**Kick-off: autonomous pallet truck**

A warehouse operator wants to take people off its long, repetitive pallet runs. It owns its trucks, works them hard and repairs them in its own workshops. We will develop an autonomous low-lift pallet truck for it. A person on foot must also be able to drive the truck by hand, to clear a blocked route or bring it in for repair. We expect to build 300 a year.

What it has to do:

- Carry 2,000 kg with the load's centre 600 mm from the forks' heel.
- Enter 1,200 x 800 x 144 mm pallets from the short side. Their openings are 100 mm high and 227 mm wide.
- Lift by at least 100 mm.
- Travel laden at 1 m/s or more on level floors, and climb short dock plates of 5 %.
- Find its way where loaded pallets up to 1.6 m high stand along the route, and carry such a pallet itself.
- Work for three hours between charges, driving laden for a third of the time and lifting 20 pallets an hour.

Limits:

- Length 2.4 m, width 0.95 m and height 2.2 m, for the operator's doors and goods lift.
- Mass without load 550 kg.
- Indoors, on dry floors.

Safety:

- People must be detected as ISO 3691-4 asks, including its 200 mm test piece lying on the floor.
- An emergency stop must halt every movement, including a load on its way down.
- The hand controls must stand a push of 400 N.

Upkeep:

- Batteries and driving wheels are changed on site with hand tools and a jack. Nobody lifts more than 25 kg alone.
- Wear in the lifting gear must not mean a new frame.

Processes and suppliers are open.

**Design reasoning**

**What the pallet settles**

I start with the forks, because the pallet leaves them little room. Each is 170 mm wide and stands 195 mm off the centre line, 560 mm over both. Lowered, their tops are about 86 mm up, which leaves 14 mm under the pallet's boards. A stroke of about 120 mm brings them to 206 mm.

The heel stands 485 mm behind the steering axis and the load rollers about 1,400 mm behind it. The rollers then carry 2,000 x 1,085 / 1,400 = 1,550 kg and the drive end 450 kg.

**What rises and what stays**

The first choice is what moves with the forks. If the whole body rose with them, the frame could be simple. But a safety scanner looking out 180 mm above the floor would then rise to 300 mm and pass over the 200 mm test piece. So the body stays down, and only a carriage with the forks rises.

The second choice is the drive. Two driven wheels could steer by their speeds, but on an uneven floor one of them loses its grip unless both are sprung. I take one steered drive wheel in the middle and two sprung castors beside it. The castors' springs are preloaded to only 600 N each, so most of the weight stays on the drive wheel. At most that is 465 kg of payload, plus the truck's whole 470 kg, less 122 kg on the springs: 813 kg on a wheel rated for 900.

**Lifting two tonnes from under 90 mm**

The carriage hangs on two upper and two lower links, each 190 mm long. They swing up to 18.7° each way, so the heel moves only 10 mm towards the body at the ends of the stroke. A tall load still clears the control box by 26 mm.

An electric ball screw could lift it, but it would need its own brake and would wear under every load. A single-acting cylinder holds the load on a check valve. Payload and fork frame weigh about 21 kN, or 24.5 kN with an allowance for friction. On a 50 mm piston that is 125 bar. The relief valve starts to open at 137 bar and passes all the oil at 145. A pump of 4.7 l/min gives 40 mm/s.

The fork tips must rise with the heel. Each lower link is therefore a bell crank that pushes a rod along its fork, and the rod swings a lever with two 80 mm rollers. With the forks down, the rollers reach the underside of the fork's top, so that top has a window for them. The lever is 165 mm long and its crank 36 mm, so with a share of the forks' own weight the rod sees about 7.7 kN x 165 / 33.5 = 38 kN. I estimate 111 kN for a load 100 mm off centre that hits a bump.

At the thread's 21.6 mm relief that is 111,000 / 366 = 300 MPa. S355 would have little in hand, so the 35 mm bar is 42CrMo4, bought tempered, with a yield of 750 MPa. The clevis cheeks at its ends, 480 mm² of S355, see 231 MPa. I put the rod's buckling load at about 160 kN. Left- and right-hand threads make each rod a turnbuckle, which levels its fork.

The rod's pins are 25 mm in bushes 25 mm long: 38,000 / 625 = 61 MPa. A bump under an off-centre load nearly triples that for a moment, so these bushes are greased, and their life is to be tested. The pins of the ram, the frame, the upper links and the bogies are 20 mm and run dry, the ram's at 24,500 / 500 = 49 MPa. Every pivot has a bush that can be pressed out, so wear should cost bushes and pins, not a frame. The clipped pins aren't locked against turning in their cheeks, though, so those holes have to be watched in the endurance test.

The forks are bent channels of 6 mm S355, lined with 10 mm ribs that turn up behind the carriage plate.

**Drive and steering**

Rolling at 2 % takes 2,470 kg x 9.81 x 0.02 = 485 N, or 56 N m at the 230 mm wheel. A 5 % dock plate raises that to 195 N m. A bought upright drive unit gives 145 N m continuously and 360 N m at its peak, so the plate is a short-time load. At 98 rpm the truck does 1.18 m/s.

Turning the laden wheel on the spot needs about 0.6 x 8,000 N x 0.08 / 4 = 96 N m. A 400 W servomotor gives 230 N m through a 40:1 reducer and gears of 18 and 96 teeth. The seats of slewing ring and reducer are milled in one set-up after welding, so the backlash needs no setting. The motor's leads run in an open loop between two grips, one on the frame and one that turns with the motor, which keeps the bending off the terminals.

For driving by hand I use a tiller that steers by wire. It swivels 45° each way and the wheel turns twice as far. A push of 400 N at the top of its head bends the 25 mm column at the upper bearing: 400 x 548 / 1,452 = 151 MPa, well within C45.

**Seeing, touching, stopping**

The navigation scanner has to look over the goods. A 1.6 m pallet on raised forks reaches 1.71 m, so an arch on the control box puts the scanner's window at 1.94 m. Two safety scanners sit on the skirt's cut corners, under guards, with their plane at 180 mm. Slots in their shelves level them.

A soft polypropylene hoop goes ahead of the truck. Three stays tie it to switches that trip on pull and on slack.

Stops, bumper and scanners feed two channels. Each channel drops its own contactor and its own relay in the leads of the brake and the lowering valve. Either one alone therefore halts travel, steering and a sinking load.

**Making and mending 300 a year**

At this volume the frames, carriage, box and arch are laser-cut, bent and welded, and the pivots are reamed in line afterwards. The lift's pins and the ram are turned and ground, and the steering gears are turned and hobbed. The hood is vacuum formed in ABS. The tiller's shells and the collar are injection moulded, because hands and eyes meet them. Drive unit, pump, battery, castors, rollers and all electronics but a small lamp board are bought.

The weldments are finished and coated first. Drive, steering and power pack go into the drive frame. Rods, levers and rollers go into the forks, and then the two frames are pinned together. Battery, bumper, tiller, wired control box and arch follow, and the covers go on last. Looms run up inside the two posts and the arch.

A lead-acid battery of this energy would weigh about 100 kg. The lithium one weighs 42 kg and slides out sideways on an acetal strip, with a handle at each end for two people. For the drive wheel, the bumper's middle unit and a hatch come off. With the truck jacked and steered to full lock, the 7 kg wheel comes out forwards.

**Check against the brief**

- Payload 2,000 kg at 600 mm: met by calculation for rods and drive wheel; the cylinder has under a tenth in hand on an assumed friction, which has to be measured; forks, levers, rollers and welds still need an overload test.
- Pallet entry: met, with 14 mm above and about 20 mm or more beside each fork.
- Lift: met, about 120 mm.
- Speed: met, 1.18 m/s. Dock plate: within the peak torque; grip and motor heat to be tested.
- Goods of 1.6 m: met, the scanner looks out at 1.94 m, except for about 4° behind it, where its own cable loop crosses the view.
- Three hours: driving, counted at the motor's full rating, takes 26 A on average, lifting 1.3 A, electronics and steering about 9 A. 135 Ah then lasts 3.7 hours; to be tested.
- Size: met, 2,165 x 824 x 1,985 mm over hoop, clamp screws and scanner. Mass: met, an estimated 470 kg.
- Indoors, on dry floors: met; the electrics are only IP20.
- ISO 3691-4: at the front, the scanners' plane crosses the lying test piece; to be tested. With the forks leading, the truck's own body and its load hide the floor from the scanners, and the tip sensors are no safety devices. That direction is open until the risk assessment, and as drawn it misses the brief: before release it needs safety-rated detection of people beyond the fork tips and the load, which the model doesn't have. What has to be worked out is where its sensors can stand, neither hidden by the load nor in the way of the pallet. Until the detection is fitted and tested, the truck may drive forks first by itself only where fences keep people out.
- Emergency stop: met in the circuit; to be tested.
- 400 N on the tiller: the column holds by calculation; stops, shelf and moulded head are to be tested.
- Driving by hand: drawn, with steering, throttle, lift keys and belly switch on the tiller; it needs a live battery and electronics, and is to be tested.
- Upkeep: met for battery and drive wheel, with 21 kg a person for the battery; wear of the pins' holes in the frames is to be tested, and if they wear, the pins need locks against turning.
- Cost: not costed.

Some weak spots stay open. The lift has only a tenth in hand before the relief valve opens, so dry bushes will show as a truck that won't lift its full load. If the measured friction uses that up, the relief pressure or the piston must grow. Ten grease nipples need regular care. The lowest points under the forks stand about 10 mm off the floor when lowered, so thresholds are crossed with the forks up. The brake needs about 0.54 m from full speed, and the hoop has about 170 mm before it touches the cover behind it. When the truck drives itself, the scanners therefore slow it first: whatever comes within 2 m ahead of the hoop brings it down to 0.3 m/s, which takes about 0.75 m, and the safety controller stops it if it doesn't slow. From 0.3 m/s the brake needs 0.035 m, and 0.06 m more go by if relays and brake take 0.2 s to act, so the hoop's 170 mm are enough. Fields and response are to be tested. By hand, slowing is left to the driver, and the hoop is too short for full speed; the risk assessment has to set a speed limit for that before release.

design.py (build123d, millimetres) builds the pieces and their assembly, and ends with product, the parts list, where each made piece names the folder of its shop programs. Part 1 of 6:

FILE: design.py
"""Autonomous low-lift pallet truck, 2,000 kg.

X runs from the steering axis along the forks, Y across, Z up. The forks stand at half lift.
Pieces that occur once in the drive frame, hood or control box share that assembly's origin.
"""
import functools
import math

from build123d import *


X, Y, Z = Vector(1, 0, 0), Vector(0, 1, 0), Vector(0, 0, 1)
SIDES = (-1, 1)
CUT = Mode.SUBTRACT
CLEAR = {3: 3.4, 4: 4.5, 5: 5.5, 6: 6.6, 8: 9, 10: 11, 12: 13.5}
SINK_HEAD = {4: 8.96}  # ISO 10642
PANEL_HOLE, PANEL_THREAD = 22.5, 22  # IEC 60947-5-1 panel devices

# Drive frame
SKIRT_NOSE, SKIRT_HALF, SKIRT_CORNER, SKIRT_LOW, SKIRT_T, SKIRT_R = -165, 322, 120, 50, 8, 10
PLATE_LOW, PLATE_T = 330, 15
PLATE_TOP = PLATE_LOW + PLATE_T
POST_FRONT, POST_DEEP, POST_WIDE, POST_WALL, POST_Y = 320, 100, 40, 3, 320
POST_X = POST_FRONT + POST_DEEP / 2
CAP_T, GUSSET, GUSSET_T = 8, 110, 6
PARTITION_X, PARTITION_T, BULKHEAD_T, BULKHEAD_FLANGE = 102, 6, 6, 280
PARTITION_FLANGE, DRIVER_WAY = 60, 20  # the hole in this flange passes the rear slewing screw and its driver
SIDE_Y, DECK_Z, PILLAR_T, PANEL_T = 336, 742, 6, 2
SEAM_X, DOOR_REAR, DOOR_LOW, DOOR_TOP, DOOR_BEVELS = 100, 302, 200, 720, ((15, 40), (10, 70))
SIDE_SCREW_Z, THUMB_Z, VENT_X, VENT_Z, VENT_D = (340, 592), 447, 23, (340, 615), 12
HATCH_HALF, HATCH_TOP, HATCH_T, HATCH_PLAY, HATCH_SCREW_Y, HATCH_SCREW_Z = 190, 242, 4, 7, (102, 155), 216
REAMER_WAY = 32  # passes the line reamer to the lift's pivots, and their pins
LOOM_Y, LOOM_Z, LEAD_Y, LEAD_Z, POST_WAY, POST_HOLE = (296, 265), 660, 150, 622, 700, 30  # cable ways

# Hood and collar
HOOD_NOSE, HOOD_BOW, HOOD_CORNER, HOOD_LOW, HOOD_WALL, HOOD_EDGE, HOOD_DRAFT = -186, 2500, 85, 246, 4, 18, 4  # its lower groove clears the skirt by 5
HOOD_ROWS = [(-210, 664, 645), (-100, 704, 680), (10, 733, 720), (120, 746, 743)]  # x, height of the shoulders, height of the middle
GROOVE_Z, GROOVE_HALF, GROOVE_DEEP = (317, 562), 11, 4
HOOD_SLOT = [(SEAM_X + 20, -56), (-20, -56, 40), (-128, -22, 15), (-128, 22, 15), (-20, 56, 40), (SEAM_X + 20, 56)]
GAUGE_AT, KNOB_AT, KEY_X = (-92, 232), (52, -240), -102
COLLAR_TOP, COLLAR_T, COLLAR_LIFT, COLLAR_SLOT, INSERT_FROM = 756, 3, 0.5, 98, 20
COLLAR_PEG = (-125, 0, 663)  # its tip; it finds the end of the hood's slot
REST_Y, REST_T, KNOB_HOLE, KNOB_SHELF, KNOB_SPINDLE, DISCONNECT = (-180, -70, 70, 180), 6, 24, 716, 720, (50, 62, 56)

# Lift linkage; heights are those at half lift
STROKE, LINK, LINK_X, LOWER_Z, UPPER_Z, FORK_Y = 120, 190, 255, 148, 650, 195
LINK_T, CHEEK_T, CHEEK_GAP, RAM_GAP, CLEVIS_GAP = 25, 12, 30, 45, 27
THRUST_RIM, THRUST_T = 8, 2.4  # a washer each side of a link; they are picked at assembly to take up the weldments' error
TORSION_D, TORSION_WALL, TORSION_X, TORSION_BOSS, TORSION_HALF = 60, 6, 70, 44, FORK_Y + LINK_T / 2 + 6
PIN_D, CRANK_PIN_D, LEVER_PIN_D = 20, 25, 22  # the last two carry the rods' force, and are greased
PIN_PLAY, PIN_HEAD, CRANK_HEAD, BUSH_WALL, BUSH_PRESS = 0.05, (26, 4), (30, 4), 1.5, 0.07
BUSH_D, CRANK_BUSH_D, FORK_BUSH_D = (d + 2 * BUSH_WALL for d in (PIN_D, CRANK_PIN_D, LEVER_PIN_D))  # ISO 3547
NIPPLE_THREAD, NIPPLE_L, NIPPLE_HEAD, NIPPLE_WELL = 6, 5, (7, 3), (11, 3.5)  # DIN 3405 A; the lever's pin has them sunk into its ends
GREASE_BORE, GREASE_HOLE, FORK_GREASE, NOZZLE_WAY = 5, 3, 13, 10  # along a pin, across it, from the lever pin's end, and through fork and rib
NIPPLE = (NIPPLE_THREAD, NIPPLE_L + 2, GREASE_BORE, GREASE_HOLE)
BEARING_SEAT = 46.985  # M7 for the 47 mm rings of 6204 and 6005
CLIP_GROOVE, CRANK_GROOVE, CLIP_T = 19, 23.9, 1.2  # DIN 471, 20 and 25 mm shafts
SHIM_T, END_PLAY = 1, 0.2  # each pin's shim is picked at assembly to leave this play
FINGER = 25  # EN ISO 13854: the least gap that spares a finger
CRANK = (-13, -44)  # rod pin, from the carriage pin
LEVER, LEVER_X, LEVER_Z, LEVER_CRANK, LEVER_LEAN = 165, 1245, 90, 36, 2
LINK_SWING, LEVER_SWING = 18.7, (-24.6, 21)  # at the top of the stroke; at its top and bottom
ARM_T, HUB_BACK, HUB_FRONT, HUB_H, HUB_BEVEL, LOCK_PIN = 15, 15, 45, 30, 8, 6
ROLLER_D, ROLLER_W, ROLLER_PITCH, AXLE_L, AXLE_SHOULDER, BOGIE_T, BOGIE_H = 80, 80, 104, 84, 25, 10, 40
AXLE_SPIGOT, AXLE_PLAY, AXLE_PIN = 16, 0.03, 4
ROLLER_SHIM = (AXLE_L - ROLLER_W) / 2 - END_PLAY  # takes a roller's side thrust from the bearing's inner ring to the bogie plate
ARM_Y = AXLE_L / 2 + BOGIE_T + 1
HUB_L = ARM_Y - LINK_T / 2
ROD_D, ROD_THREAD, ROD_PITCH, ROD_GAP, ROD_SHANK, ROD_NUT, TOMMY = 35, 24, 1.5, 50, 60, (36, 12), (10, 160)
BLOCK_L, BLOCK_W, BLOCK_H, CLEVIS_H, CLEVIS_R, WINDOW_HALF = 36, 60, 35, 20, 17, 46
HEEL_X, CARRIAGE_T, CARRIAGE_TOP, CARRIAGE_HALF = 485, 8, 740, 298  # at both ends of the stroke the heel stands 26 proud of the control box's screws
FORK_L, FORK_W, FORK_TOP, FORK_DEEP, FORK_T, FORK_R = 1150, 170, 145, 63, 6, 12  # enters a 1200 x 800 EUR pallet
RIB_T, RIB_Z, RIB_DEEP, RIB_TOP = 10, (86, 125), 75, 560
FORK_TAIL, WEB_TOE, WEB_TOE_H = 55, 40, (7, 4)  # a fork's walls lap the ribs behind the carriage plate; a web's toe laps the fork's top ahead of it
LUG_RIB, LUG_SNIPE = 30, 10  # the upper links' lugs run the bulkhead's height as ribs; their corners clear its bend and its seam
NOSE_L, NOSE_TAPER, NOSE_DROP, NOSE_RISE = 115, 15, 14, 8  # the two noses steer in a pallet that stands up to 50 aside
NOSE_X = HEEL_X + FORK_L - NOSE_L
TIP_PLATE_X, TIP_PLATE_T, TIP_SENSOR = NOSE_X + 70, 8, (0, FORK_TOP - 41)
TUBE_D, TUBE_WALL, TUBE_X = 10, 1, (HEEL_X + 15, NOSE_X - 30)
TUBE_AT = (60, FORK_TOP - FORK_T - TUBE_D / 2)
TOP_BAR = (60, 40, 4, 262)  # deep, high, wall, half length
CARRIAGE_X, CARRIAGE_FACE = LINK_X + LINK, HEEL_X - CARRIAGE_T
LEVER_DIP = math.degrees(math.asin((LEVER_Z - ROLLER_D / 2) / LEVER))
BOGIE_X = LEVER_X + LEVER * math.cos(math.radians(LEVER_DIP))
LEVER_EYE = (LEVER_CRANK * math.sin(math.radians(LEVER_LEAN)), LEVER_CRANK * math.cos(math.radians(LEVER_LEAN)))
ROD_HEEL, ROD_TIP = Vector(CARRIAGE_X + CRANK[0], 0, LOWER_Z + CRANK[1]), Vector(LEVER_X + LEVER_EYE[0], 0, LEVER_Z + LEVER_EYE[1])
ROD_L, ROD_RISE = (ROD_TIP - ROD_HEEL).length, (ROD_TIP - ROD_HEEL).get_angle(X)
HEEL_NIPPLE, TIP_NIPPLE = (Vector(pivot) + Vector(arm).rotate(Axis.Z, angle) for pivot, arm, angle in (
    ((CARRIAGE_X, LOWER_Z), CRANK, LINK_SWING), ((LEVER_X, LEVER_Z), LEVER_EYE, LEVER_SWING[0])))  # the rod's pins in the fork's side view, at full lift
LIMIT_AT = [(LINK_X + 105, UPPER_Z + s * 51) for s in SIDES]  # the far upper link reaches each 7 mm before the stroke ends
LIMIT_GAP, LIMIT_PROUD, LIMIT_PLATE_T = 2, 10, 6  # from a switch's face to the link, and back to its plate
LIMIT_Y = FORK_Y - LINK_T / 2 - LIMIT_GAP
PALLET_SENSOR, PALLET_SENSOR_X = (0, FORK_TOP - 10), HEEL_X - 3  # it faces the middle block of an EN 13698-1 pallet, on the floor or carried

# Lift cylinder, measured from its foot pin
FOOT_PIN, HEAD_PIN = Vector(370, 0, 300), Vector(406, 0, 645)
RAM_D, BARREL_D, BARREL_BORE, SPIGOT, SHOULDER, BORE_FLOOR, SUMP = 40, 68, 50, 25, 36, 64, (20, 21)
PISTON_L, PISTON_THREAD, GLAND_THREAD, GLAND_IN, GLAND_OUT = 30, 24, 56, 24, 12
BARREL_TOP = BORE_FLOOR + PISTON_L + STROKE + GLAND_IN
PISTON_GROOVES = {"seal": (42, 5, 6), "guide": (47, 16, 10)}  # diameter, from, width
GLAND_GROOVES = {"guide": (43, -19, 15), "wiper": (48, 6.5, 4)}
WIPER_MOUTH, WIPER_H = 46, 7  # the lip of a 40 x 48 x 4 / 7 wiper stands out through this bore
LAND_GAP, GLAND_PILOT = 0.25, (58, 6)  # the guide strips stand this far proud of the steel; diameter and length of the gland's pilot
RING_SEAT = (30, 2)  # squeezes a 25 x 2.5 O-ring by a fifth
PORT_Z, PORT_D, PORT_THREAD = 51, 13.16, 11  # ISO 7-1, Rp1/4
RAM_L = (HEAD_PIN - FOOT_PIN).length - BORE_FLOOR - STROKE / 2  # from the piston's face to the head pin
CYLINDER_LEAN = (HEAD_PIN - FOOT_PIN).get_angle(Z)

# Drive and steering
WHEEL_D, WHEEL_W, WHEEL_PCD, TRACTION_RATIO, HELICAL_RATIO, LAYSHAFT_Y = 230, 80, 80, 23, 3.75, 72
SLEW_H, SLEW_OUT, SLEW_RACE, SLEW_IN, SLEW_OUT_PCD, SLEW_IN_PCD = 28, 280, 222, 160, 254, 190
MODULE, GEAR_TEETH, PINION_TEETH, GEAR_T, PINION_T, BACKLASH = 3, 96, 18, 20, 24, 0.2
SLEW_SEAT, PILOT_PLAY, GEAR_BORE, GEAR_SPIGOT = 2, 0.1, 152, 5  # the seat is milled into the welded frame, in one set-up with the reducer's pilot
SLEW_LOW = PLATE_LOW + SLEW_SEAT - SLEW_H
GEAR_TOP = SLEW_LOW - 3
GEAR_LOW = GEAR_TOP - GEAR_T
STEER_ANGLE, STEER_RATIO, REDUCER_PCD, REDUCER_PILOT, REDUCER_SHAFT, KEY_W = 112.5, 40, 80, 56, 20, 6
STEER_AT = (X * MODULE * (GEAR_TEETH + PINION_TEETH) / 2).rotate(Axis.Z, STEER_ANGLE)
MOTOR_D, MOTOR_H, BRAKE_H, ENCODER_H = 150, 220, 42, 23
MOTOR_TOP = GEAR_LOW + MOTOR_H
MARKER_LOW, MARKER_H, MARKER_GAP = MOTOR_TOP + BRAKE_H + ENCODER_H, 6, 2  # the magnet on the steering axis, under the steering sensor
STEER_SENSOR, MOUNT_HALF, MOUNT_H = (40, 12, 27), 24, 32  # the sensor's diameter, height and screws' radius; its bracket
MOUNT_LOW = MARKER_LOW + MARKER_H + MARKER_GAP + STEER_SENSOR[1]
LOOP_X, LOOP_Y, LOOP_Z, LOOP_PITCH, LOOP_LEADS, GRIP_SLOT, LEAD_ARM_T = -140, -105, 550, 11, (6, 6, 9, 9, 9), (64, 18), 6  # the steered motor's leads
GRIP_R, GRIP_ANGLE, GRIP_RIM, STUD_R, STUD_ANGLE, STUD_PITCH, BRAKE_D, ENCODER_D = 73, 145, 7, 63, 70, 14, 108, 58  # their grip and studs on the motor
CASTOR_X, CASTOR_Y, CASTOR_H, CASTOR_D, CASTOR_TRAIL, CASTOR_HOLES, STOOL, STOOL_WALL, PAD_T = 100, 222, 170, 100, 35, 80, 100, 4, 12
NIP_X, NIP_HALF, NIP_LOW = (145, 212), 47, 260  # the pinion's guard, from the steering axis

# Power and drive electrics
PUMP_AT, PUMP_HOLES = Vector(-20, -225, PLATE_TOP), 100
BATTERY_X, BATTERY_DEEP, BATTERY_HALF, BATTERY_H, BATTERY_RIM, CLAMP_GAP, FOAM_T = 200, 154, 255, 265, (15, 25), 4, 6
BATTERY_FOOT, BATTERY_NECK, SLIDE_T, GUIDE_LEG, GUIDE_T, GUIDE_HALF = (100, 10), 64, 5, 20, 3, 250
HANDLE_W, HANDLE_OUT, HANDLE_Z, HANDLE_T = 120, 44, 125, 12
CHARGE_AT, CHARGE_D, CHARGE_HOLES, CHARGE_PLUG = (190, SKIRT_HALF, 150), 50, 56, (8, 250)
SINK_T, SINK_Y, SINK_Z = 8, {-1: (78, 318), 1: (92, 318)}, (360, 585)
SINK_X = PARTITION_X - SINK_T
DRIVERS = {  # y, z, width, height, depth; both fuses stand in the open beside the power pack
    "Traction controller": (228, 470, 140, 180, 66), "Steering driver": (122, 470, 48, 160, 58),
    "Main contactor": (-290, 510, 52, 110, 50), "Safety contactor": (-234, 510, 52, 110, 50), "Pump contactor": (-178, 510, 52, 110, 50),
    "Main fuse": (-114, 510, 40, 110, 36), "Field terminals": (-122, 415, 84, 74, 44)}
MOTOR_PLUG = (20, 26, 470)  # on the steering driver: depth, width, height above the floor
FLOOR_WAYS = [(66, -292), (-10, 262), (-112, -160), (282, 286)]  # hose, far and near sensors, charging leads

# Tiller
SHELF_TOP, SHELF_T, SHELF_HALF = 646, 6, 80
HOUSING_D, HOUSING_H, HOUSING_FLANGE, HOUSING_PCD = 80, 74, (116, 10), 98
COLUMN_D, COLUMN_LOW, COLUMN_TOP, COLUMN_SHAFT, COLUMN_BORE, COLUMN_MOUTH, COLUMN_END = 95, 732, 790, 25, 12, 42, 622
STOP_R, STOP_D, STOP_T, STOP_PCD, YOKE_WAY, TILLER_SWITCH = 36, 12, 6, 64, (4, 14), (0, 16, 805.5)
SENSOR_H, ROTOR_D, ROTOR_FLAT = 10, 35, 11  # the flat that clocks the magnet ring, from the column's axis
TILLER_Z, YOKE_T, YOKE_GAP, YOKE_R, KNUCKLE_R, LUG_T, SHROUD_T = 850, 8, 66, 42, 38, 8, 1.5
ARM_DEEP, ARM_WIDE, ARM_WALL, ARM_FROM, ARM_TO, NUT_PLATE = 50, 70, 2.5, 46, 315, (56, 60, 6)
TILLER_DOWN, SWIVEL, STEER_LOCK = 85, 45, 90  # within this swivel the grips keep a finger's room from the screen and the box at any tilt
DRIVE_BAND, CAM_T, CAM_W = (23, 72), 4, 12  # the tilts between which the tiller's switch sees its cam
PAD_TRAVEL, THROTTLE_TURN = 5, 30
STRUT_R, STRUT_ANGLE, STRUT_TOP, STRUT_PIN = 24, 213, (7, 228), 10  # gas spring
STRUT_FOOT = (STRUT_R * math.cos(math.radians(STRUT_ANGLE)), STRUT_R * math.sin(math.radians(STRUT_ANGLE)))
HEAD_LOW, HEAD_TOP, HEAD_SPLIT, HEAD_FRONT, HEAD_HALF, GRIP_D, PAD_X, PAD_H = 1098, 1268, -36, -56, 168, 30, -12, 76
HEAD_REAR, HEAD_WALL, HEAD_DRAFT, THROTTLE_Z, RIBBON_Z = 36, 3, 1.5, 1218, 1176
HEAD_STRIP, FACING_T, FILM = (26, 1114, 1256), 1.5, 0.08  # half width, from, to
KEYPAD, KEY, KEY_Y, KEY_PITCH, HORN_D, KEY_H = (38, 1166, 1254), (22, 16), 24, 40, 20, 2.5

# Bumper and corner scanners
HOOP_NOSE, HOOP_HALF, HOOP_R, HOOP_T, HOOP_LOW, HOOP_H, HOOP_X, HOOP_END = -530, 407, 330, 4, 88, 52, -120, -42  # clamped from HOOP_X
HOOP_Z = HOOP_LOW + HOOP_H / 2
CARRIER_T, CARRIER_X, CARRIER_H, CLAMP_T, LID_W = 4, 30, 64, 3, 78
APRON_NOSE, APRON_HALF, APRON_TOP, APRON_T, APRON_CORNER = -350, 202, 162, 4, (60, 100)
SWITCH_AT, STAY_ANGLE = (-290, 100), 42
NOSE_SCREW_Y, NOSE_PLATE_H, NOSE_TAB = 66, 20, (20, 24)  # the middle stay's plate; its tab's width and reach
SCAN_PLANE, SCAN_RISE = 180, 80  # above the floor and the scanner's base; the beam meets the lying test piece of ISO 3691-4, 200 across
SCANNER_OUT, SCANNER_LOW, SCANNER_H, GUARD_TOP, BRACKET_T, SHELF_SLOT = 62, SCAN_PLANE - SCAN_RISE, 116, 242, 4, 13
PLUG_WAY = 22  # its grommet passes an M12 plug

# Control box; the sheet lies outside these faces
BOX_FRONT, BOX_REAR, BOX_HALF, BOX_LOW, BOX_TOP, BOX_T = 144, 444, 338, 1100, 1443, 2
BOX_CORNER, BOX_SIDE_BEVEL, BOX_FRONT_BEVEL, FLOOR_T, BACK_T, ROOF_PAD_T = 46, 54, 28, 8, 6, 8
BOX_FACE, ROOF_Z = BOX_FRONT - BOX_T, BOX_TOP + BOX_T
SCREEN_Z, SURROUND, SCREEN, SCREEN_BODY = 1254, (316, 238, 12), (196, 146), (240, 180, 40)
BUTTON_Y, BUTTON_Z, BUTTON_PITCH, SCREEN_LAMP = -252, 1257, 78, (-109, 1243)
GEAR_PLATE_X, GEAR_PLATE_T, RAIL_Z, WIRING_Z = 250, 4, 1180, 1243
RAIL_UNITS = {"Safety controller": (-190, 90, 100, 110), "DC converter": (-95, 60, 110, 105), "Radio switch": (-25, 45, 110, 90),
              "Terminal row": (130, 200, 60, 48)}  # y, width, height, depth
COMPUTER_AT, BOARD_AT, BOARD, BOARD_HOLES, STANDOFF_H, STANDOFF_HOLE = (-130, 1312), (130, 1305), (110, 80, 1.6), (100, 70), 10, 4.2
SUPPLY_PLUG, SIGNAL_PLUG, LAMP_PLUGS = (-42, -20), (-42, 14), [(42, y) for y in (27, 9, -9, -27)]  # on the lamp board
POCKET, POCKET_T = (150, 62, 272, 930, 30), 3  # front, from, to, low, deep
PENDANT_LEAD = Vector(POCKET[0] + 72, POCKET[1] + 60, BOX_LOW - 57)

# Arch and mast head
ARCH_X, ARCH_HALF, ARCH_LEG, ARCH_KNEE, ARCH_CROWN, ARCH_TOP, ARCH_T = 305, 203, 50, 1686, 148, 1833, 2
ARCH_BOW, ARCH_SHOULDER, FOOT, FOOT_T, FOOT_HOLES, FOOT_WAY, ARCH_WAY = 500, 80, 104, 6, 80, 36, (50, 20)
LEG_Y = ARCH_HALF - ARCH_LEG / 2
CROWN_T, CROWN, SPACER_PITCH, SPACER_H, SPACER_BODY, LEVEL_T, SOUNDER_X = 6, 140, 120, 31, 25, 5, 243
SPOT_X, SPOT_DIP, SPOT_FLANGE, SPOT_MIDDLE, SPOT_DEEP, SPOT_PITCH = 140, 25, 34, 8, 62, 54  # the lamp marks the floor 3.9 m ahead
LIDAR_LOW = ARCH_TOP + CROWN_T + SPACER_H + LEVEL_T
CAMERA_LEAN, STRAP_T = 28, 5


def seat(point, normal, across=None):
    """A place whose z axis points along normal."""
    return Location(Plane(point, x_dir=across, z_dir=normal))


def ring(pcd, count, start=0):
    return [tuple((X * pcd / 2).rotate(Axis.Z, start + k * 360 / count))[:2] for k in range(count)]


def grid(a, b):
    return [(s * a / 2, t * b / 2) for s in SIDES for t in SIDES]


# Places of sub-assemblies
CORNERS = [seat((SKIRT_NOSE + SKIRT_CORNER / 2, s * (SKIRT_HALF - SKIRT_CORNER / 2), 0), Z, (-1, s, 0)) for s in SIDES]  # x points out of the skirt
CYLINDER = Pos(FOOT_PIN) * Rot(0, CYLINDER_LEAN, 0)
PINION = Pos(STEER_AT.X, STEER_AT.Y, GEAR_LOW - 2) * Rot(0, 0, STEER_ANGLE + 180 + 180 / PINION_TEETH)
REDUCER = Pos(STEER_AT.X, STEER_AT.Y, PLATE_TOP) * Rot(0, 0, STEER_ANGLE)
NIP = Rot(0, 0, STEER_ANGLE)
CHARGE = seat(CHARGE_AT, Y, X)
TILLER = Pos(0, 0, TILLER_Z)
STRUT = TILLER * seat((STRUT_FOOT[0], 0, STRUT_FOOT[1]), (STRUT_TOP[0] - STRUT_FOOT[0], 0, STRUT_TOP[1] - STRUT_FOOT[1]), Y)
BELLY = Pos(HEAD_SPLIT, 0, HEAD_TOP) * Rot(0, HEAD_DRAFT, 0) * Pos(PAD_X - HEAD_SPLIT, 0, 0)
STRUT_L = math.dist(STRUT_FOOT, STRUT_TOP)
LEVERS = [Pos(LEVER_X, s * FORK_Y, LEVER_Z) for s in SIDES]
BOGIES = [Pos(BOGIE_X, s * FORK_Y, ROLLER_D / 2) for s in SIDES]
ROLLERS = [p * Pos(s * ROLLER_PITCH / 2, 0, 0) * Rot(90, 0, 0) for p in BOGIES for s in SIDES]
RODS = [Pos(ROD_HEEL + Y * s * FORK_Y) * Rot(0, -ROD_RISE, 0) for s in SIDES]
CASTORS = [Pos(CASTOR_X, s * CASTOR_Y, CASTOR_H) for s in SIDES]
CHEEK_Y = [s * FORK_Y + t * (CHEEK_GAP + CHEEK_T) / 2 for s in SIDES for t in SIDES]
FRAME_LOW, FRAME_HIGH, CARRIAGE_HIGH, CARRIAGE_LOW, HEEL, TIP = range(6)  # the last three are greased
PIVOTS = [(LINK_X, LOWER_Z), (LINK_X, UPPER_Z), (CARRIAGE_X, UPPER_Z), (CARRIAGE_X, LOWER_Z), (ROD_HEEL.X, ROD_HEEL.Z), (ROD_TIP.X, ROD_TIP.Z)]
PIVOT_PINS = [seat((x, s * FORK_Y, z), Y * s, X) for x, z in PIVOTS for s in SIDES]  # their heads look outward
BOGIE_PINS = [seat(p.position, Y * s, X) for p, s in zip(BOGIES, SIDES)]
RAM_PINS = [seat(p, -Y, X) for p in (FOOT_PIN, HEAD_PIN)]
LINK_PINS, CARRIAGE_PINS, ROD_PINS = PIVOT_PINS[:6], PIVOT_PINS[6:8], PIVOT_PINS[8:]
LINK_GRIP, ROD_GRIP, RAM_GRIP = (gap + 2 * CHEEK_T for gap in (CHEEK_GAP, CLEVIS_GAP, RAM_GAP))
TILLER_GRIP, BOGIE_GRIP = YOKE_GAP + 2 * YOKE_T, 2 * (ARM_Y + ARM_T)
POSTS = [Pos(POST_X, s * POST_Y, 0) * Rot(0, 0, 90 - 90 * s) for s in SIDES]
LEAD_GRIP = seat((LOOP_X, SHELF_HALF - SHELF_T - LEAD_ARM_T, LOOP_Z), -Y, Z)
LEAD_POST = Pos(0, 0, MOTOR_TOP) * Rot(0, 0, GRIP_ANGLE)
MOTOR_GRIP = seat((GRIP_R, 0, LOOP_Z - MOTOR_TOP), -Y, Z)  # on the lead post
BUMPER_SWITCHES = [Pos(SWITCH_AT[0], k * SWITCH_AT[1], APRON_TOP) for k in (-1, 0, 1)]
NOSE_PLATE = Pos(HOOP_NOSE + HOOP_T, 0, HOOP_Z)
SPOT = Pos(SPOT_X, 0, ARCH_TOP) * Rot(0, -SPOT_DIP, 0)  # z runs up the crown's flange
SPOT_LENSES = [seat((-SPOT_DEEP, s * SPOT_PITCH / 2, SPOT_MIDDLE), -X) for s in SIDES]
FEET = [Pos(ARCH_X, s * LEG_Y, ROOF_Z) for s in SIDES]
CAMERA = Pos(ARCH_X + ARCH_LEG / 2, 0, 1778) * Rot(0, -CAMERA_LEAN, 0)
BOARD_SEAT = seat((GEAR_PLATE_X + STANDOFF_H - GEAR_PLATE_T, *BOARD_AT), X, Y)

# Screws: z points out of the head. Those of the running gear, drive and tiller are set with medium thread locker.
SLEW_SCREWS = [Pos(x, y, PLATE_TOP) for x, y in ring(SLEW_OUT_PCD, 8)]
DRIVER_WAY_AT = Pos(SLEW_OUT_PCD / 2, 0, DECK_Z)
GEAR_SCREWS = [Pos(x, y, GEAR_TOP + SLEW_H) for x, y in ring(SLEW_IN_PCD, 6)]
WHEEL_SCREWS = [seat((x, 8, WHEEL_D / 2 + z), -Y) for x, z in ring(WHEEL_PCD, 5, 90)]
REDUCER_SCREWS = [REDUCER * Pos(x, y, 10) for x, y in ring(REDUCER_PCD, 4)]
LEAD_POST_SCREWS = [Rot(0, 0, a) * Pos(STUD_R, 0, BRACKET_T) for a in (20, 40)]  # on the lead post
NIP_SCREWS = [NIP * seat((180, s * (NIP_HALF + 15), PLATE_LOW - PANEL_T), -Z) for s in SIDES]
CHARGE_SCREWS = [CHARGE * Pos(x, y, 4) for x, y in grid(CHARGE_HOLES, CHARGE_HOLES)]
DISCONNECT_SCREWS = [Pos(KNOB_AT[0], KNOB_AT[1] + s * 22, KNOB_SHELF) for s in SIDES]
CASTOR_SCREWS = [p * seat((x, y, -5), -Z) for p in CASTORS for x, y in grid(CASTOR_HOLES, CASTOR_HOLES)]
PUMP_SCREWS = [Pos(PUMP_AT) * Pos(x, y, 6) for x, y in grid(PUMP_HOLES, PUMP_HOLES)]
CLAMP_SCREWS = [Pos(BATTERY_X + t * 30, s * (BATTERY_HALF + 48), PLATE_TOP + 3) for s in SIDES for t in SIDES]
SLIDE_SCREWS = [Pos(BATTERY_X, y, PLATE_TOP + SLIDE_T) for y in (-240, 0, 240)]
SINK_SCREWS = [seat((SINK_X, s * y, z), -X) for s in SIDES for y in (SINK_Y[s][0] + 14, SINK_Y[s][1] - 10) for z in (SINK_Z[0] + 10, SINK_Z[1] - 10)]
DRIVER_SCREWS = {name: [seat((SINK_X - 5, y + s * (w / 2 - 10), z + s * (h / 2 - 7)), -X) for s in SIDES] for name, (y, z, w, h, d) in DRIVERS.items()}
HOOD_SCREWS = [seat((SEAM_X - 13, s * (SIDE_Y + HOOD_WALL + 0.4), z), Y * s) for s in SIDES for z in SIDE_SCREW_Z]
DOOR_SCREW_X, DOOR_SCREW_Z, THUMB_X = SEAM_X + 12, (380, 680), DOOR_REAR - 11
DOOR_SCREWS = [seat((DOOR_SCREW_X, s * (SIDE_Y + PANEL_T), z), Y * s) for s in SIDES for z in DOOR_SCREW_Z]
THUMB_SCREWS = [seat((THUMB_X, s * (SIDE_Y + PANEL_T), THUMB_Z), Y * s) for s in SIDES]
DECK_SCREWS = [Pos(x, s * 290, DECK_Z + PANEL_T) for s in SIDES for x in (PARTITION_X + 24, BULKHEAD_FLANGE + 11)]
HOUSING_SCREWS = [Pos(x, y, SHELF_TOP + HOUSING_FLANGE[1]) for x, y in ring(HOUSING_PCD, 4, 45)]
STOP_SCREWS = [Rot(0, 0, a) * Pos(STOP_PCD / 2, 0, SHELF_TOP + HOUSING_H + STOP_T) for a in (-100, 0, 100)]
SENSOR_SCREWS = [seat((0, s * 40, SHELF_TOP - SHELF_T - 4), -Z) for s in SIDES]
STEER_SCREWS = [seat((s * STEER_SENSOR[2], 0, MOUNT_LOW - 4), -Z) for s in SIDES]
MOUNT_SCREWS = [seat((PARTITION_X - BRACKET_T, s * 13, MOUNT_LOW + MOUNT_H - 10), -X) for s in SIDES]
ROTOR_SCREW = seat((-ROTOR_FLAT - 6, 0, COLUMN_END + 4.5), -X)
COLLAR_SCREWS = [Pos(76, s * 38, SHELF_TOP + COLLAR_T) for s in SIDES]
YOKE_SCREWS = [Pos(x, y, COLUMN_TOP + YOKE_T) for x, y in grid(52, 32)]
HEAD_SCREWS = [seat((ARM_DEEP / 2 + HEAD_WALL, y, 1138 + z), X) for y, z in grid(38, 32)]
THROTTLE_SCREWS = [seat((ARM_DEEP / 2 + HEAD_WALL, s * 24, THROTTLE_Z), X) for s in SIDES]
SHELL_SCREWS = [seat((HEAD_SPLIT + HEAD_WALL, s * y, z), X) for s in SIDES for y, z in ((78, 1150), (150, 1243))]
CARRIER_SCREWS = [seat((CARRIER_X + 36, s * (SKIRT_HALF + CARRIER_T), HOOP_Z + t * 18), Y * s) for s in SIDES for t in SIDES]
HOOP_SCREWS = [seat(((HOOP_X + HOOP_END) / 2 + x, s * (HOOP_HALF + CLAMP_T), HOOP_Z + z), Y * s) for s in SIDES for x, z in grid(40, 28)]
HATCH_SCREWS = [seat((SKIRT_NOSE - HATCH_T, y, HATCH_SCREW_Z), -X) for y in HATCH_SCREW_Y]
APRON_SCREWS = [seat((SKIRT_NOSE - HATCH_T - APRON_T, s * y, 108), -X) for s in SIDES for y in (142, 174)]
SWITCH_SCREWS = [p * Pos(s * 14, 0, APRON_T) for p in BUMPER_SWITCHES for s in SIDES]
NOSE_SCREWS = [seat((HOOP_NOSE, s * NOSE_SCREW_Y, HOOP_Z), -X) for s in SIDES]
STAY_EYES = [Pos(HOOP_NOSE + HOOP_R, s * (HOOP_HALF - HOOP_R), HOOP_Z) * Rot(0, 0, 180 - s * STAY_ANGLE) * seat((HOOP_R - HOOP_T, 0, 0), -X, Y) for s in SIDES]
SHELF_SCREWS = [p * seat((BRACKET_T, t * 35, SCANNER_LOW - 30), X) for p in CORNERS for t in SIDES]
GUARD_SCREWS = [p * seat((BRACKET_T, t * 35, GUARD_TOP + 26), X) for p in CORNERS for t in SIDES]
SCANNER_SCREWS = [p * seat((SCANNER_OUT, t * 35, SCANNER_LOW - BRACKET_T), -Z) for p in CORNERS for t in SIDES]
BOX_SCREWS = [seat((x, s * 280, BOX_LOW - CAP_T), -Z) for s in SIDES for x in (235, 410)]
GEAR_PLATE_SCREWS = [seat((GEAR_PLATE_X + 20, y, BOX_LOW), -Z) for y in (-220, 0, 220)]
POCKET_SCREWS = [seat((POCKET[0] + 11, POCKET[1] + 15 + 60 * k, BOX_LOW - POCKET_T), -Z) for k in range(4)]
PENDANT_SCREWS = [seat((POCKET[0] + POCKET[4] + POCKET_T, (POCKET[1] + POCKET[2]) / 2 + s * 50, POCKET[3] + 70), X) for s in SIDES]
BACK_SCREWS = [seat((BOX_REAR + BOX_T, y * s, z), X) for s in SIDES for y, z in ((320, 1135), (320, 1360), (150, 1425))]
SCREEN_SCREWS = [seat((BOX_FRONT, y, SCREEN_Z + z), X) for y, z in grid(280, 204)]
RAIL_SCREWS = [seat((GEAR_PLATE_X + 1, s * 250, RAIL_Z), X) for s in SIDES]
COMPUTER_SCREWS = [seat((GEAR_PLATE_X + 3, COMPUTER_AT[0] + y, COMPUTER_AT[1] + z), X) for y, z in grid(206, 80)]
BOARD_SCREWS = [BOARD_SEAT * Pos(x, y, BOARD[2]) for x, y in grid(*BOARD_HOLES)]
FOOT_SCREWS = [p * Pos(x, y, FOOT_T) for p in FEET for x, y in grid(FOOT_HOLES, FOOT_HOLES)]
SPACERS = [Pos(ARCH_X + x, y, ARCH_TOP + CROWN_T) for x, y in grid(SPACER_PITCH, SPACER_PITCH)]
LIDAR_SCREWS = [seat((ARCH_X + x, y, LIDAR_LOW - LEVEL_T), -Z) for x, y in ring(80, 3)]
SPOT_SCREWS = [seat((CROWN_T, s * 14, SPOT_FLANGE - 12), X) for s in SIDES]  # on the crown's flange
SOUNDER_SCREWS = [Pos(SOUNDER_X, s * 16, ARCH_TOP + CROWN_T) for s in SIDES]
CAMERA_SCREWS = [CAMERA * seat((0, s * 14, -65), -X) for s in SIDES]

# Holes with grommets, which are blind if they are called plugs: places, diameter, wall
GROMMETS = {
    "Partition grommet": ([seat((PARTITION_X, s * y, z), -X) for s in SIDES for y, z in ((LEAD_Y, LEAD_Z), (LOOM_Y[0], LOOM_Z))], 44, PARTITION_T),
    "Bulkhead grommet": ([seat((POST_FRONT, s * LOOM_Y[1], LOOM_Z), X) for s in SIDES], 40, BULKHEAD_T),
    "Post grommet": ([seat((POST_X, s * (POST_Y - POST_WIDE / 2), POST_WAY), -Y * s) for s in SIDES], POST_HOLE, POST_WALL),
    "Floor grommet": ([Pos(POST_X, s * (POST_Y - 3), BOX_LOW + FLOOR_T) for s in SIDES], 26, FLOOR_T + CAP_T),
    "Pendant grommet": ([Pos(PENDANT_LEAD.X, PENDANT_LEAD.Y, BOX_LOW + FLOOR_T)], 12, FLOOR_T),
    "Plate grommet": ([Pos(x, y, PLATE_TOP) for x, y in FLOOR_WAYS], 36, PLATE_T),
    "Foot grommet": ([FEET[1] * seat((0, 0, -BOX_T - ROOF_PAD_T), -Z)], FOOT_WAY, FOOT_T + BOX_T + ROOF_PAD_T),
    "Arch grommet": ([seat((ARCH_X + s * ARCH_LEG / 2, ARCH_WAY[0], ARCH_TOP - ARCH_LEG / 2), X * s) for s in SIDES], ARCH_WAY[1], ARCH_T),
    "Gear plate grommet": ([seat((GEAR_PLATE_X, y, WIRING_Z), X) for y in (-250, 20, 250)], 30, GEAR_PLATE_T),
    "Skirt grommet": ([p * seat((0, 0, SCANNER_LOW + 25), X) for p in CORNERS], PLUG_WAY, SKIRT_T),
    "Apron grommet": ([seat((SKIRT_NOSE - HATCH_T - APRON_T, s * 70, 125), -X) for s in SIDES], PLUG_WAY, HATCH_T + APRON_T),
    "Skirt plug": ([seat((LINK_X, s * SKIRT_HALF, LOWER_Z), Y * s) for s in SIDES], REAMER_WAY, SKIRT_T),
    "Post plug": ([p * seat((0, POST_WIDE / 2, FOOT_PIN.Z), Y) for p in POSTS], REAMER_WAY, POST_WALL),
    "Vent plug": ([p * seat((VENT_X, POST_WIDE / 2, z), Y) for p in POSTS for z in VENT_Z], VENT_D, POST_WALL)}

# Devices in the control box's sheet: z points outward
BUTTONS = [seat((BOX_FACE, BUTTON_Y, BUTTON_Z + k * BUTTON_PITCH), -X) for k in (1, 0, -1)]
STOPS = [seat((334, s * (BOX_HALF + BOX_T), 1169), Y * s) for s in SIDES] + [seat((BOX_FACE, -BUTTON_Y, 1200), -X)]
SERVICE_PORT = seat((BOX_FACE, -180, BUTTON_Z), -X, Z)
DISPLAY = seat((342, -BOX_HALF - BOX_T, 1278), -Y, X)
BEACON, RUN_LAMP = Pos(213, 233, ROOF_Z), Pos(254, 0, ROOF_Z)
AERIALS = [Pos(ARCH_X, s * 262, ROOF_Z) for s in SIDES]
WALL_DEVICES, ROOF_DEVICES = [*BUTTONS, *STOPS, SERVICE_PORT, DISPLAY], [BEACON, RUN_LAMP]


# Sketches and features that many pieces share
def outline(points):
    """A polygon; a third number rounds that corner."""
    with BuildSketch() as sketch:
        Polygon(*[p[:2] for p in points], align=None)
        for p in points:
            if len(p) > 2 and p[2]:
                fillet(sketch.vertices().sort_by_distance((*p[:2], 0))[0], p[2])
    face = sketch.face()
    return face if face.normal_at().Z > 0 else -face


def both_sides(points):
    return points + [(-p[0], *p[1:]) for p in points[::-1] if p[0]]


def shrunk(face, inset):
    return Face(face.outer_wire().offset_2d(-inset)) if inset else face


def belt(*circles):
    """The outline of a belt round circles (x, y, radius) that are listed anticlockwise."""
    spans = []
    for (x0, y0, r0), (x1, y1, r1) in zip(circles, circles[1:] + circles[:1]):
        a = math.atan2(y1 - y0, x1 - x0) - math.acos((r0 - r1) / math.hypot(x1 - x0, y1 - y0))
        way = Vector(math.cos(a), math.sin(a))
        spans.append(Edge.make_line(Vector(x0, y0) + way * r0, Vector(x1, y1) + way * r1))
    arcs = [Edge.make_tangent_arc(a @ 1, a % 1, b @ 0) for a, b in zip(spans, spans[1:] + spans[:1])]
    return Face(Wire([edge for pair in zip(spans, arcs) for edge in pair]))


def strip(points, t, r=None):
    """The section of a bent strip: t thick to the left of the path, inside radius r (or a corner's third number)."""
    path = [Vector(*p[:2]) for p in points]
    ways = [(b - a).normalized() for a, b in zip(path, path[1:])]
    near, far = [], []
    for point, at, a, b in zip(points, path, ways[:1] + ways, ways + ways[-1:]):
        turn, inside = a.cross(b).Z, point[2] if len(point) > 2 else r
        other = at + Z.cross(a + b) * (t / (1 + a.dot(b)))
        bent = abs(turn) > 1e-6
        near.append((at.X, at.Y, bent and inside + t * (turn > 0)))
        far.append((other.X, other.Y, bent and inside + t * (turn < 0)))
    return outline(near + far[::-1])


def frame(w, h, wall):
    """A cold-formed box section."""
    with BuildSketch() as sketch:
        RectangleRounded(w, h, 2 * wall)
        RectangleRounded(w - 2 * wall, h - 2 * wall, wall, mode=CUT)
    return sketch.face()


def teeth(count):
    """An involute spur gear of 20 degrees with a tooth on +X."""
    pitch, angle = MODULE * count / 2, math.radians(20)
    base, root, tip = pitch * math.cos(angle), pitch - 1.25 * MODULE, pitch + MODULE
    involute = lambda a: math.tan(a) - a
    half = lambda r: (math.pi * MODULE / 2 - BACKLASH) / (2 * pitch) + involute(angle) - involute(math.acos(min(base / r, 1)))
    radii = [max(base, root) + (tip - max(base, root)) * (k / 5) ** 1.5 for k in range(6)]
    edges = []
    for k in range(count):
        at = lambda r, a, turn=2 * math.pi * k / count: Vector(r * math.cos(turn + a), r * math.sin(turn + a))
        for s in SIDES:
            edges.append(Edge.make_spline([at(r, s * half(r)) for r in radii]))
            if root < base:
                edges.append(Edge.make_line(at(root, s * half(root)), at(base, s * half(base))))
        edges.append(Edge.make_three_point_arc(at(tip, -half(tip)), at(tip, 0), at(tip, half(tip))))
        edges.append(Edge.make_three_point_arc(at(root, half(root)), at(root, math.pi / count), at(root, 2 * math.pi / count - half(root))))
    face = Face(Wire.combine(edges)[0])
    return face if face.normal_at().Z > 0 else -face


def upright(section, y0, y1, mode=Mode.ADD):
    """Extrudes a side view (x, z) from y0 to y1."""
    extrude(Plane.XZ.offset(-y0) * section, amount=y1 - y0, dir=Y, mode=mode)


def across(section, x0, x1, mode=Mode.ADD):
    """Extrudes a front view (y, z) from x0 to x1."""
    extrude(Plane.YZ.offset(x0) * section, amount=x1 - x0, dir=X, mode=mode)


def raised(section, z0, z1, mode=Mode.ADD):
    """Extrudes a plan (x, y) from z0 to z1."""
    extrude(Plane.XY.offset(z0) * section, amount=z1 - z0, dir=Z, mode=mode)


def turned(profile, place=Pos(), mode=Mode.ADD):
    """Revolves a half section of (diameter, z, corner radius) about the z axis of place."""
    revolve(place * (Plane.XZ * outline([(p[0] / 2, *p[1:]) for p in profile])), Axis.Z.located(place), mode=mode)


def box(a0, a1, b0, b1, r=0):
    return outline([(a0, b0, r), (a1, b0, r), (a1, b1, r), (a0, b1, r)])


def boss(places, d, z0, z1, mode=Mode.ADD):
    """A cylinder on the z axis of each place."""
    with Locations(*[p * Pos(0, 0, (z0 + z1) / 2) for p in places]):
        Cylinder(d / 2, z1 - z0, mode=mode)


def holes(places, d, deep=30, start=0):
    boss(places, d, -deep, start, CUT)


def cable_holes(*names):
    for places, d, wall in map(GROMMETS.get, names):
        holes(places, d, wall)


def cross_holes(points, d, half=100):
    """Holes along Y at (x, z)."""
    boss([seat((x, 0, z), Y) for x, z in points], d, -half, half, CUT)


def blind(places, d, thread, core, deep):
    """Tapped holes with the drill's point under the thread."""
    for place in places:
        turned([(0, 0), (d, 0), (d, -thread), (core, -thread), (core, -deep), (0, -deep - 0.3 * core)], place, CUT)


def fold(panels, bends, t, r, inside):
    """Sheet on the outside of flat panels, with a bend of radius r between each pair in bends; inside is a point within."""
    faces = [Face(Wire.make_polygon(points)) for points in panels]
    faces = [f if f.normal_at().dot(f.center() - Vector(inside)) > 0 else -f for f in faces]
    normals, rounds = [f.normal_at() for f in faces], []
    for pair in bends:
        n, m = (normals[k] for k in pair)
        along = n.cross(m).normalized()
        p, q = (faces[k].center().dot(normals[k]) - r for k in pair)
        centre = (m.cross(along) * p + along.cross(n) * q) / n.cross(m).length
        for k in pair:
            way = along.cross(normals[k])
            way *= math.copysign(1, way.dot(faces[k].center() - centre))
            faces[k] = faces[k].split(Plane(centre, z_dir=way), Keep.TOP)
        rounds.append((pair, centre, along, n, m))
    for face, normal in zip(faces, normals):
        extrude(face, amount=t, dir=normal)
    for pair, centre, along, n, m in rounds:
        spans = [[Vector(v).dot(along) for v in faces[k].vertices() if abs((Vector(v) - centre).dot(along.cross(normals[k]))) < 1e-4] for k in pair]
        a, b = (centre + along * s + n * r for s in (max(map(min, spans)), min(map(max, spans))))
        revolve(Face(Wire.make_polygon([a, b, b + n * t, a + n * t])), Axis(centre, along), n.get_angle(m))


# Hood
def roof_sheet(drop):
    """All that lies below the dished top of the hood, drop under its outside."""
    sections = []
    for x, shoulder, middle in HOOD_ROWS:
        left, right = Vector(x, -360, shoulder - drop), Vector(x, 360, shoulder - drop)
        floor = [left, Vector(x, -360, 0), Vector(x, 360, 0), right]
        sections.append(Wire([*Wire.make_polygon(floor, close=False).edges(), Edge.make_three_point_arc(right, (x, 0, middle - drop), left)]))
    return Solid.make_loft(sections)


@functools.cache
def hood_body(inset, low=HOOD_LOW, rear=SEAM_X):
    """The hood as a solid, inset from its outside."""
    half, straight = SIDE_Y + HOOD_WALL - inset, SEAM_X - 28
    front, back = (half + (x - straight) * math.tan(math.radians(draft)) for x, draft in ((HOOD_NOSE, HOOD_DRAFT), (rear, 1.2)))
    bow = Axis((HOOD_NOSE + HOOD_BOW, 0, 0), Z)
    with BuildPart() as part:
        with BuildSketch(Plane.XY.offset(low)) as plan:
            Polygon((rear, back), (straight, half), (HOOD_NOSE, front), (HOOD_NOSE, -front), (straight, -half), (rear, -back), align=None)
            with Locations((HOOD_NOSE + HOOD_BOW, 0)):
                Circle(HOOD_BOW - inset, mode=Mode.INTERSECT)
            fillet([v for v in plan.vertices() if v.X < 0 and abs(v.Y) > 200], HOOD_CORNER - inset)
        extrude(amount=600)
        add(roof_sheet(inset * 1.03), mode=Mode.INTERSECT)
        fillet([e for e in part.edges() if e.bounding_box().min.Z > 600 and e.center().X < rear - 1], HOOD_EDGE - inset)
        for z in GROOVE_Z:
            root = HOOD_NOSE + GROOVE_DEEP + inset * math.hypot(1, GROOVE_DEEP / GROOVE_HALF)
            vee = outline([(root, z), (root - 4 * GROOVE_DEEP, z + 4 * GROOVE_HALF), (root - 4 * GROOVE_DEEP, z - 4 * GROOVE_HALF)])
            revolve((Plane.XZ * vee).rotate(bow, -10), bow, 20, mode=CUT)
    return part.part


def on_hood(x, y, lift=0):
    """The place on top of the hood over x, y."""
    point, normal = max(roof_sheet(-lift).find_intersection_points(Axis((x, y, 0), Z)), key=lambda hit: hit[0].Z)
    return seat(point, normal)


GAUGES = [on_hood(GAUGE_AT[0], s * GAUGE_AT[1]) * Pos(0, 0, 0.1) for s in SIDES]
KNOB = Pos(on_hood(*KNOB_AT).position)
RESTS = [Pos(PARTITION_X, y, on_hood(SEAM_X, y, -HOOD_WALL - 1).position.Z) for y in REST_Y]
TAPES = [on_hood(x, s * y) for s in SIDES for x, y in ((-105, 52), (-30, 79), (40, 90), (82, 100))]
KEY_SWITCH = on_hood(KEY_X, 0) * Pos(0, 0, 8)


def make_hood():
    with BuildPart() as part:
        add(hood_body(0))
        add(hood_body(HOOD_WALL, HOOD_LOW - 10, SEAM_X + 10), mode=CUT)
        raised(outline(HOOD_SLOT), 640, 760, CUT)
        holes(GAUGES, PANEL_HOLE, 10, 3)
        holes([KNOB], KNOB_HOLE, 10, 5)
        holes(HOOD_SCREWS, CLEAR[6], 10, 3)
    return part.part


def collar_domes(inset):
    """The cone round the column and the boss of the key switch."""
    turned([(0, 660), (153 - 2 * inset, 660), (150 - 2 * inset, 690 - inset / 4), (122 - 2 * inset, 722 - inset / 4, 60 + inset),
            (112 - 2 * inset, COLLAR_TOP - inset, 4 - inset), (0, COLLAR_TOP - inset)])
    turned([(0, -20), (58 - 2 * inset, -20), (38 - inset * 1.4, -inset), (0, -inset)], KEY_SWITCH)


def collar_posts(low, high, start, mode=Mode.ADD):
    """The two screw posts, from diameter low at start to high at the hood."""
    for place in COLLAR_SCREWS:
        top = on_hood(place.position.X, place.position.Y).position.Z - place.position.Z + 12
        turned([(0, start), (low, start), (high, top), (0, top)], place, mode)


def collar_hollow(posts=False):
    """All that lies under the collar."""
    with BuildPart() as part:
        add(roof_sheet(-COLLAR_LIFT))
        collar_domes(COLLAR_T)
        if posts:
            collar_posts(11, 15, 0, CUT)
    return part.part


@functools.cache
def collar_skin():
    shield = [(SEAM_X, -128, 8), (SEAM_X, 128, 8), (-146, 56, 40), (-146, -56, 40)]
    with BuildPart() as part:
        raised(outline(shield), 600, 800)
        add(roof_sheet(-COLLAR_T - COLLAR_LIFT), mode=Mode.INTERSECT)
        collar_domes(0)
        add(collar_hollow(), mode=CUT)
        holes([Pos(0, 0, COLLAR_TOP)], COLLAR_SLOT, COLLAR_T + 1)
    return part.part


def collar_opening(half, draft):
    """The front view of the opening behind the column; its sides lean by draft."""
    return outline(both_sides([(half + (z - DECK_Z) * math.tan(math.radians(draft)), z) for z in (SHELF_TOP - 10, COLLAR_TOP + 10)]))


def make_collar(drilled=True):  # it is open at the back, and slides off with the hood past the tiller
    with BuildPart() as part:
        add(collar_skin())
        across(collar_opening(COLLAR_SLOT / 2, 1), 0, SEAM_X + 1, CUT)
        turned(solid([(3.6, 0), (4, 10)]), Pos(COLLAR_PEG))
        if drilled:
            holes([KEY_SWITCH], PANEL_HOLE, COLLAR_T + 1)
    return part.part


def make_collar_insert():  # fills the collar's opening and stays on the truck
    with BuildPart() as part:
        collar_posts(16, 19.5, -COLLAR_T)
        add(roof_sheet(-COLLAR_LIFT - COLLAR_T / 2), mode=Mode.INTERSECT)
        add(collar_skin())
        across(collar_opening(COLLAR_SLOT / 2 - 1, -1), INSERT_FROM, SEAM_X + 1, Mode.INTERSECT)
        collar_posts(11, 15, 0, CUT)
        holes(COLLAR_SCREWS, CLEAR[5])
    return part.part


def make_door():
    front, ((front_in, front_rise), (rear_in, rear_rise)) = SEAM_X + 1, DOOR_BEVELS
    with BuildPart() as part:
        upright(outline([(front, DOOR_TOP, 3), (front, DOOR_LOW + front_rise, 10), (front + front_in, DOOR_LOW, 5),
                         (DOOR_REAR - rear_in, DOOR_LOW, 5), (DOOR_REAR, DOOR_LOW + rear_rise, 30), (DOOR_REAR, DOOR_TOP, 3)]), -PANEL_T / 2, PANEL_T / 2)
        cross_holes([(DOOR_SCREW_X, z) for z in DOOR_SCREW_Z] + [(THUMB_X, THUMB_Z)], CLEAR[5])
    return part.part


def make_deck():
    half, top = SIDE_Y + PANEL_T, DECK_Z + PANEL_T
    with BuildPart() as part:
        across(strip([(half, DOOR_TOP + 2), (half, top), (-half, top), (-half, DOOR_TOP + 2)], PANEL_T, 2), SEAM_X + 1, POST_FRONT - 2)
        holes(DECK_SCREWS, CLEAR[5])
    return part.part

# Control box
def box_corners(s):
    """Where the front, corner and side panels and the roof's bevels meet on side s."""
    front = Vector(BOX_FRONT, s * (BOX_HALF - BOX_CORNER), BOX_TOP - BOX_FRONT_BEVEL)
    side = Vector(BOX_FRONT + BOX_CORNER, s * BOX_HALF, BOX_TOP - BOX_SIDE_BEVEL)
    peak = front + Vector(1, s, 1) * (BOX_CORNER + BOX_FRONT_BEVEL - BOX_SIDE_BEVEL) / 2
    top = Vector(BOX_FRONT + BOX_FRONT_BEVEL, s * (BOX_HALF - BOX_SIDE_BEVEL), BOX_TOP)
    return front, peak, side, top


def make_box_wall():
    low, rear, gap = (lambda p: Vector(p.X, p.Y, BOX_LOW)), (lambda p: Vector(BOX_REAR, p.Y, p.Z)), Z * 0.1
    left, right = ([p - gap for p in box_corners(s)] for s in SIDES)
    panels = [[left[0], right[0], low(right[0]), low(left[0])]]
    for front, peak, side, _ in (left, right):
        panels += [[front, peak, side, low(side), low(front)], [side, rear(side), low(rear(side)), low(side)]]
    with BuildPart() as part:
        fold(panels, [(0, 1), (1, 2), (0, 3), (3, 4)], BOX_T, 3, (300, 0, 1250))
        w, h = SCREEN_BODY[0] / 2 + 1, SCREEN_BODY[1] / 2 + 1
        across(box(-w, w, SCREEN_Z - h, SCREEN_Z + h, 3), BOX_FACE, BOX_FRONT, CUT)
        holes(SCREEN_SCREWS, CLEAR[4], 5)
        holes(WALL_DEVICES, PANEL_HOLE, 5)
    return part.part


def make_box_roof():
    rear = lambda p: Vector(BOX_REAR, p.Y, p.Z)
    left, right = box_corners(-1), box_corners(1)
    panels = [[left[3], right[3], rear(right[3]), rear(left[3])], [p + Y * 0.6 for p in (left[3], left[1], left[0])] + [p - Y * 0.6 for p in (right[0], right[1], right[3])]]
    panels += [[top, peak, side, rear(side), rear(top)] for _, peak, side, top in (left, right)]
    with BuildPart() as part:
        fold(panels, [(0, 1), (0, 2), (0, 3)], BOX_T, 3, (300, 0, 1250))
        holes(ROOF_DEVICES, PANEL_HOLE)
        holes(AERIALS, 8.5)
        holes(FOOT_SCREWS, CLEAR[8])
        holes(FEET, FOOT_WAY)
    return part.part


def box_floor_plan(rear):
    x, y = BOX_FRONT + BOX_CORNER, BOX_HALF - BOX_CORNER
    return outline([(rear, -BOX_HALF), (rear, BOX_HALF), (x, BOX_HALF, 4), (BOX_FRONT, y, 4), (BOX_FRONT, -y, 4), (x, -BOX_HALF, 4)])


def box_gable(grow, low):
    half, top, bevel = BOX_HALF + grow, BOX_TOP + grow, BOX_SIDE_BEVEL + 0.6 * grow
    return outline([(-half, low), (half, low), (half, top - bevel), (half - bevel, top, 4), (bevel - half, top, 4), (-half, top - bevel)])


def make_box_floor():
    with BuildPart() as part:
        raised(box_floor_plan(BOX_REAR), BOX_LOW, BOX_LOW + FLOOR_T)
        holes(BOX_SCREWS, 8)
        holes(POCKET_SCREWS, 5)
        holes(GEAR_PLATE_SCREWS, CLEAR[4])
        cable_holes("Floor grommet", "Pendant grommet")
    return part.part


def make_back_frame():
    with BuildPart() as part:
        across(box_gable(0, BOX_LOW + FLOOR_T), BOX_REAR - BACK_T, BOX_REAR)
        across(box(-302, 302, BOX_LOW - 50, BOX_TOP - 42, 30), BOX_REAR - BACK_T, BOX_REAR, CUT)
        holes(BACK_SCREWS, 5)
    return part.part


def make_back_cover():
    with BuildPart() as part:
        across(box_gable(BOX_T, BOX_LOW), BOX_REAR, BOX_REAR + BOX_T)
        with BuildSketch(Plane.YZ.offset(BOX_REAR)):  # vents
            with Locations(*[(s * 150, z) for s in SIDES for z in (1160, 1350)]), GridLocations(0, 12, 1, 4):
                SlotOverall(120, 5)
        extrude(amount=BOX_T, mode=CUT)
        holes(BACK_SCREWS, CLEAR[5])
    return part.part
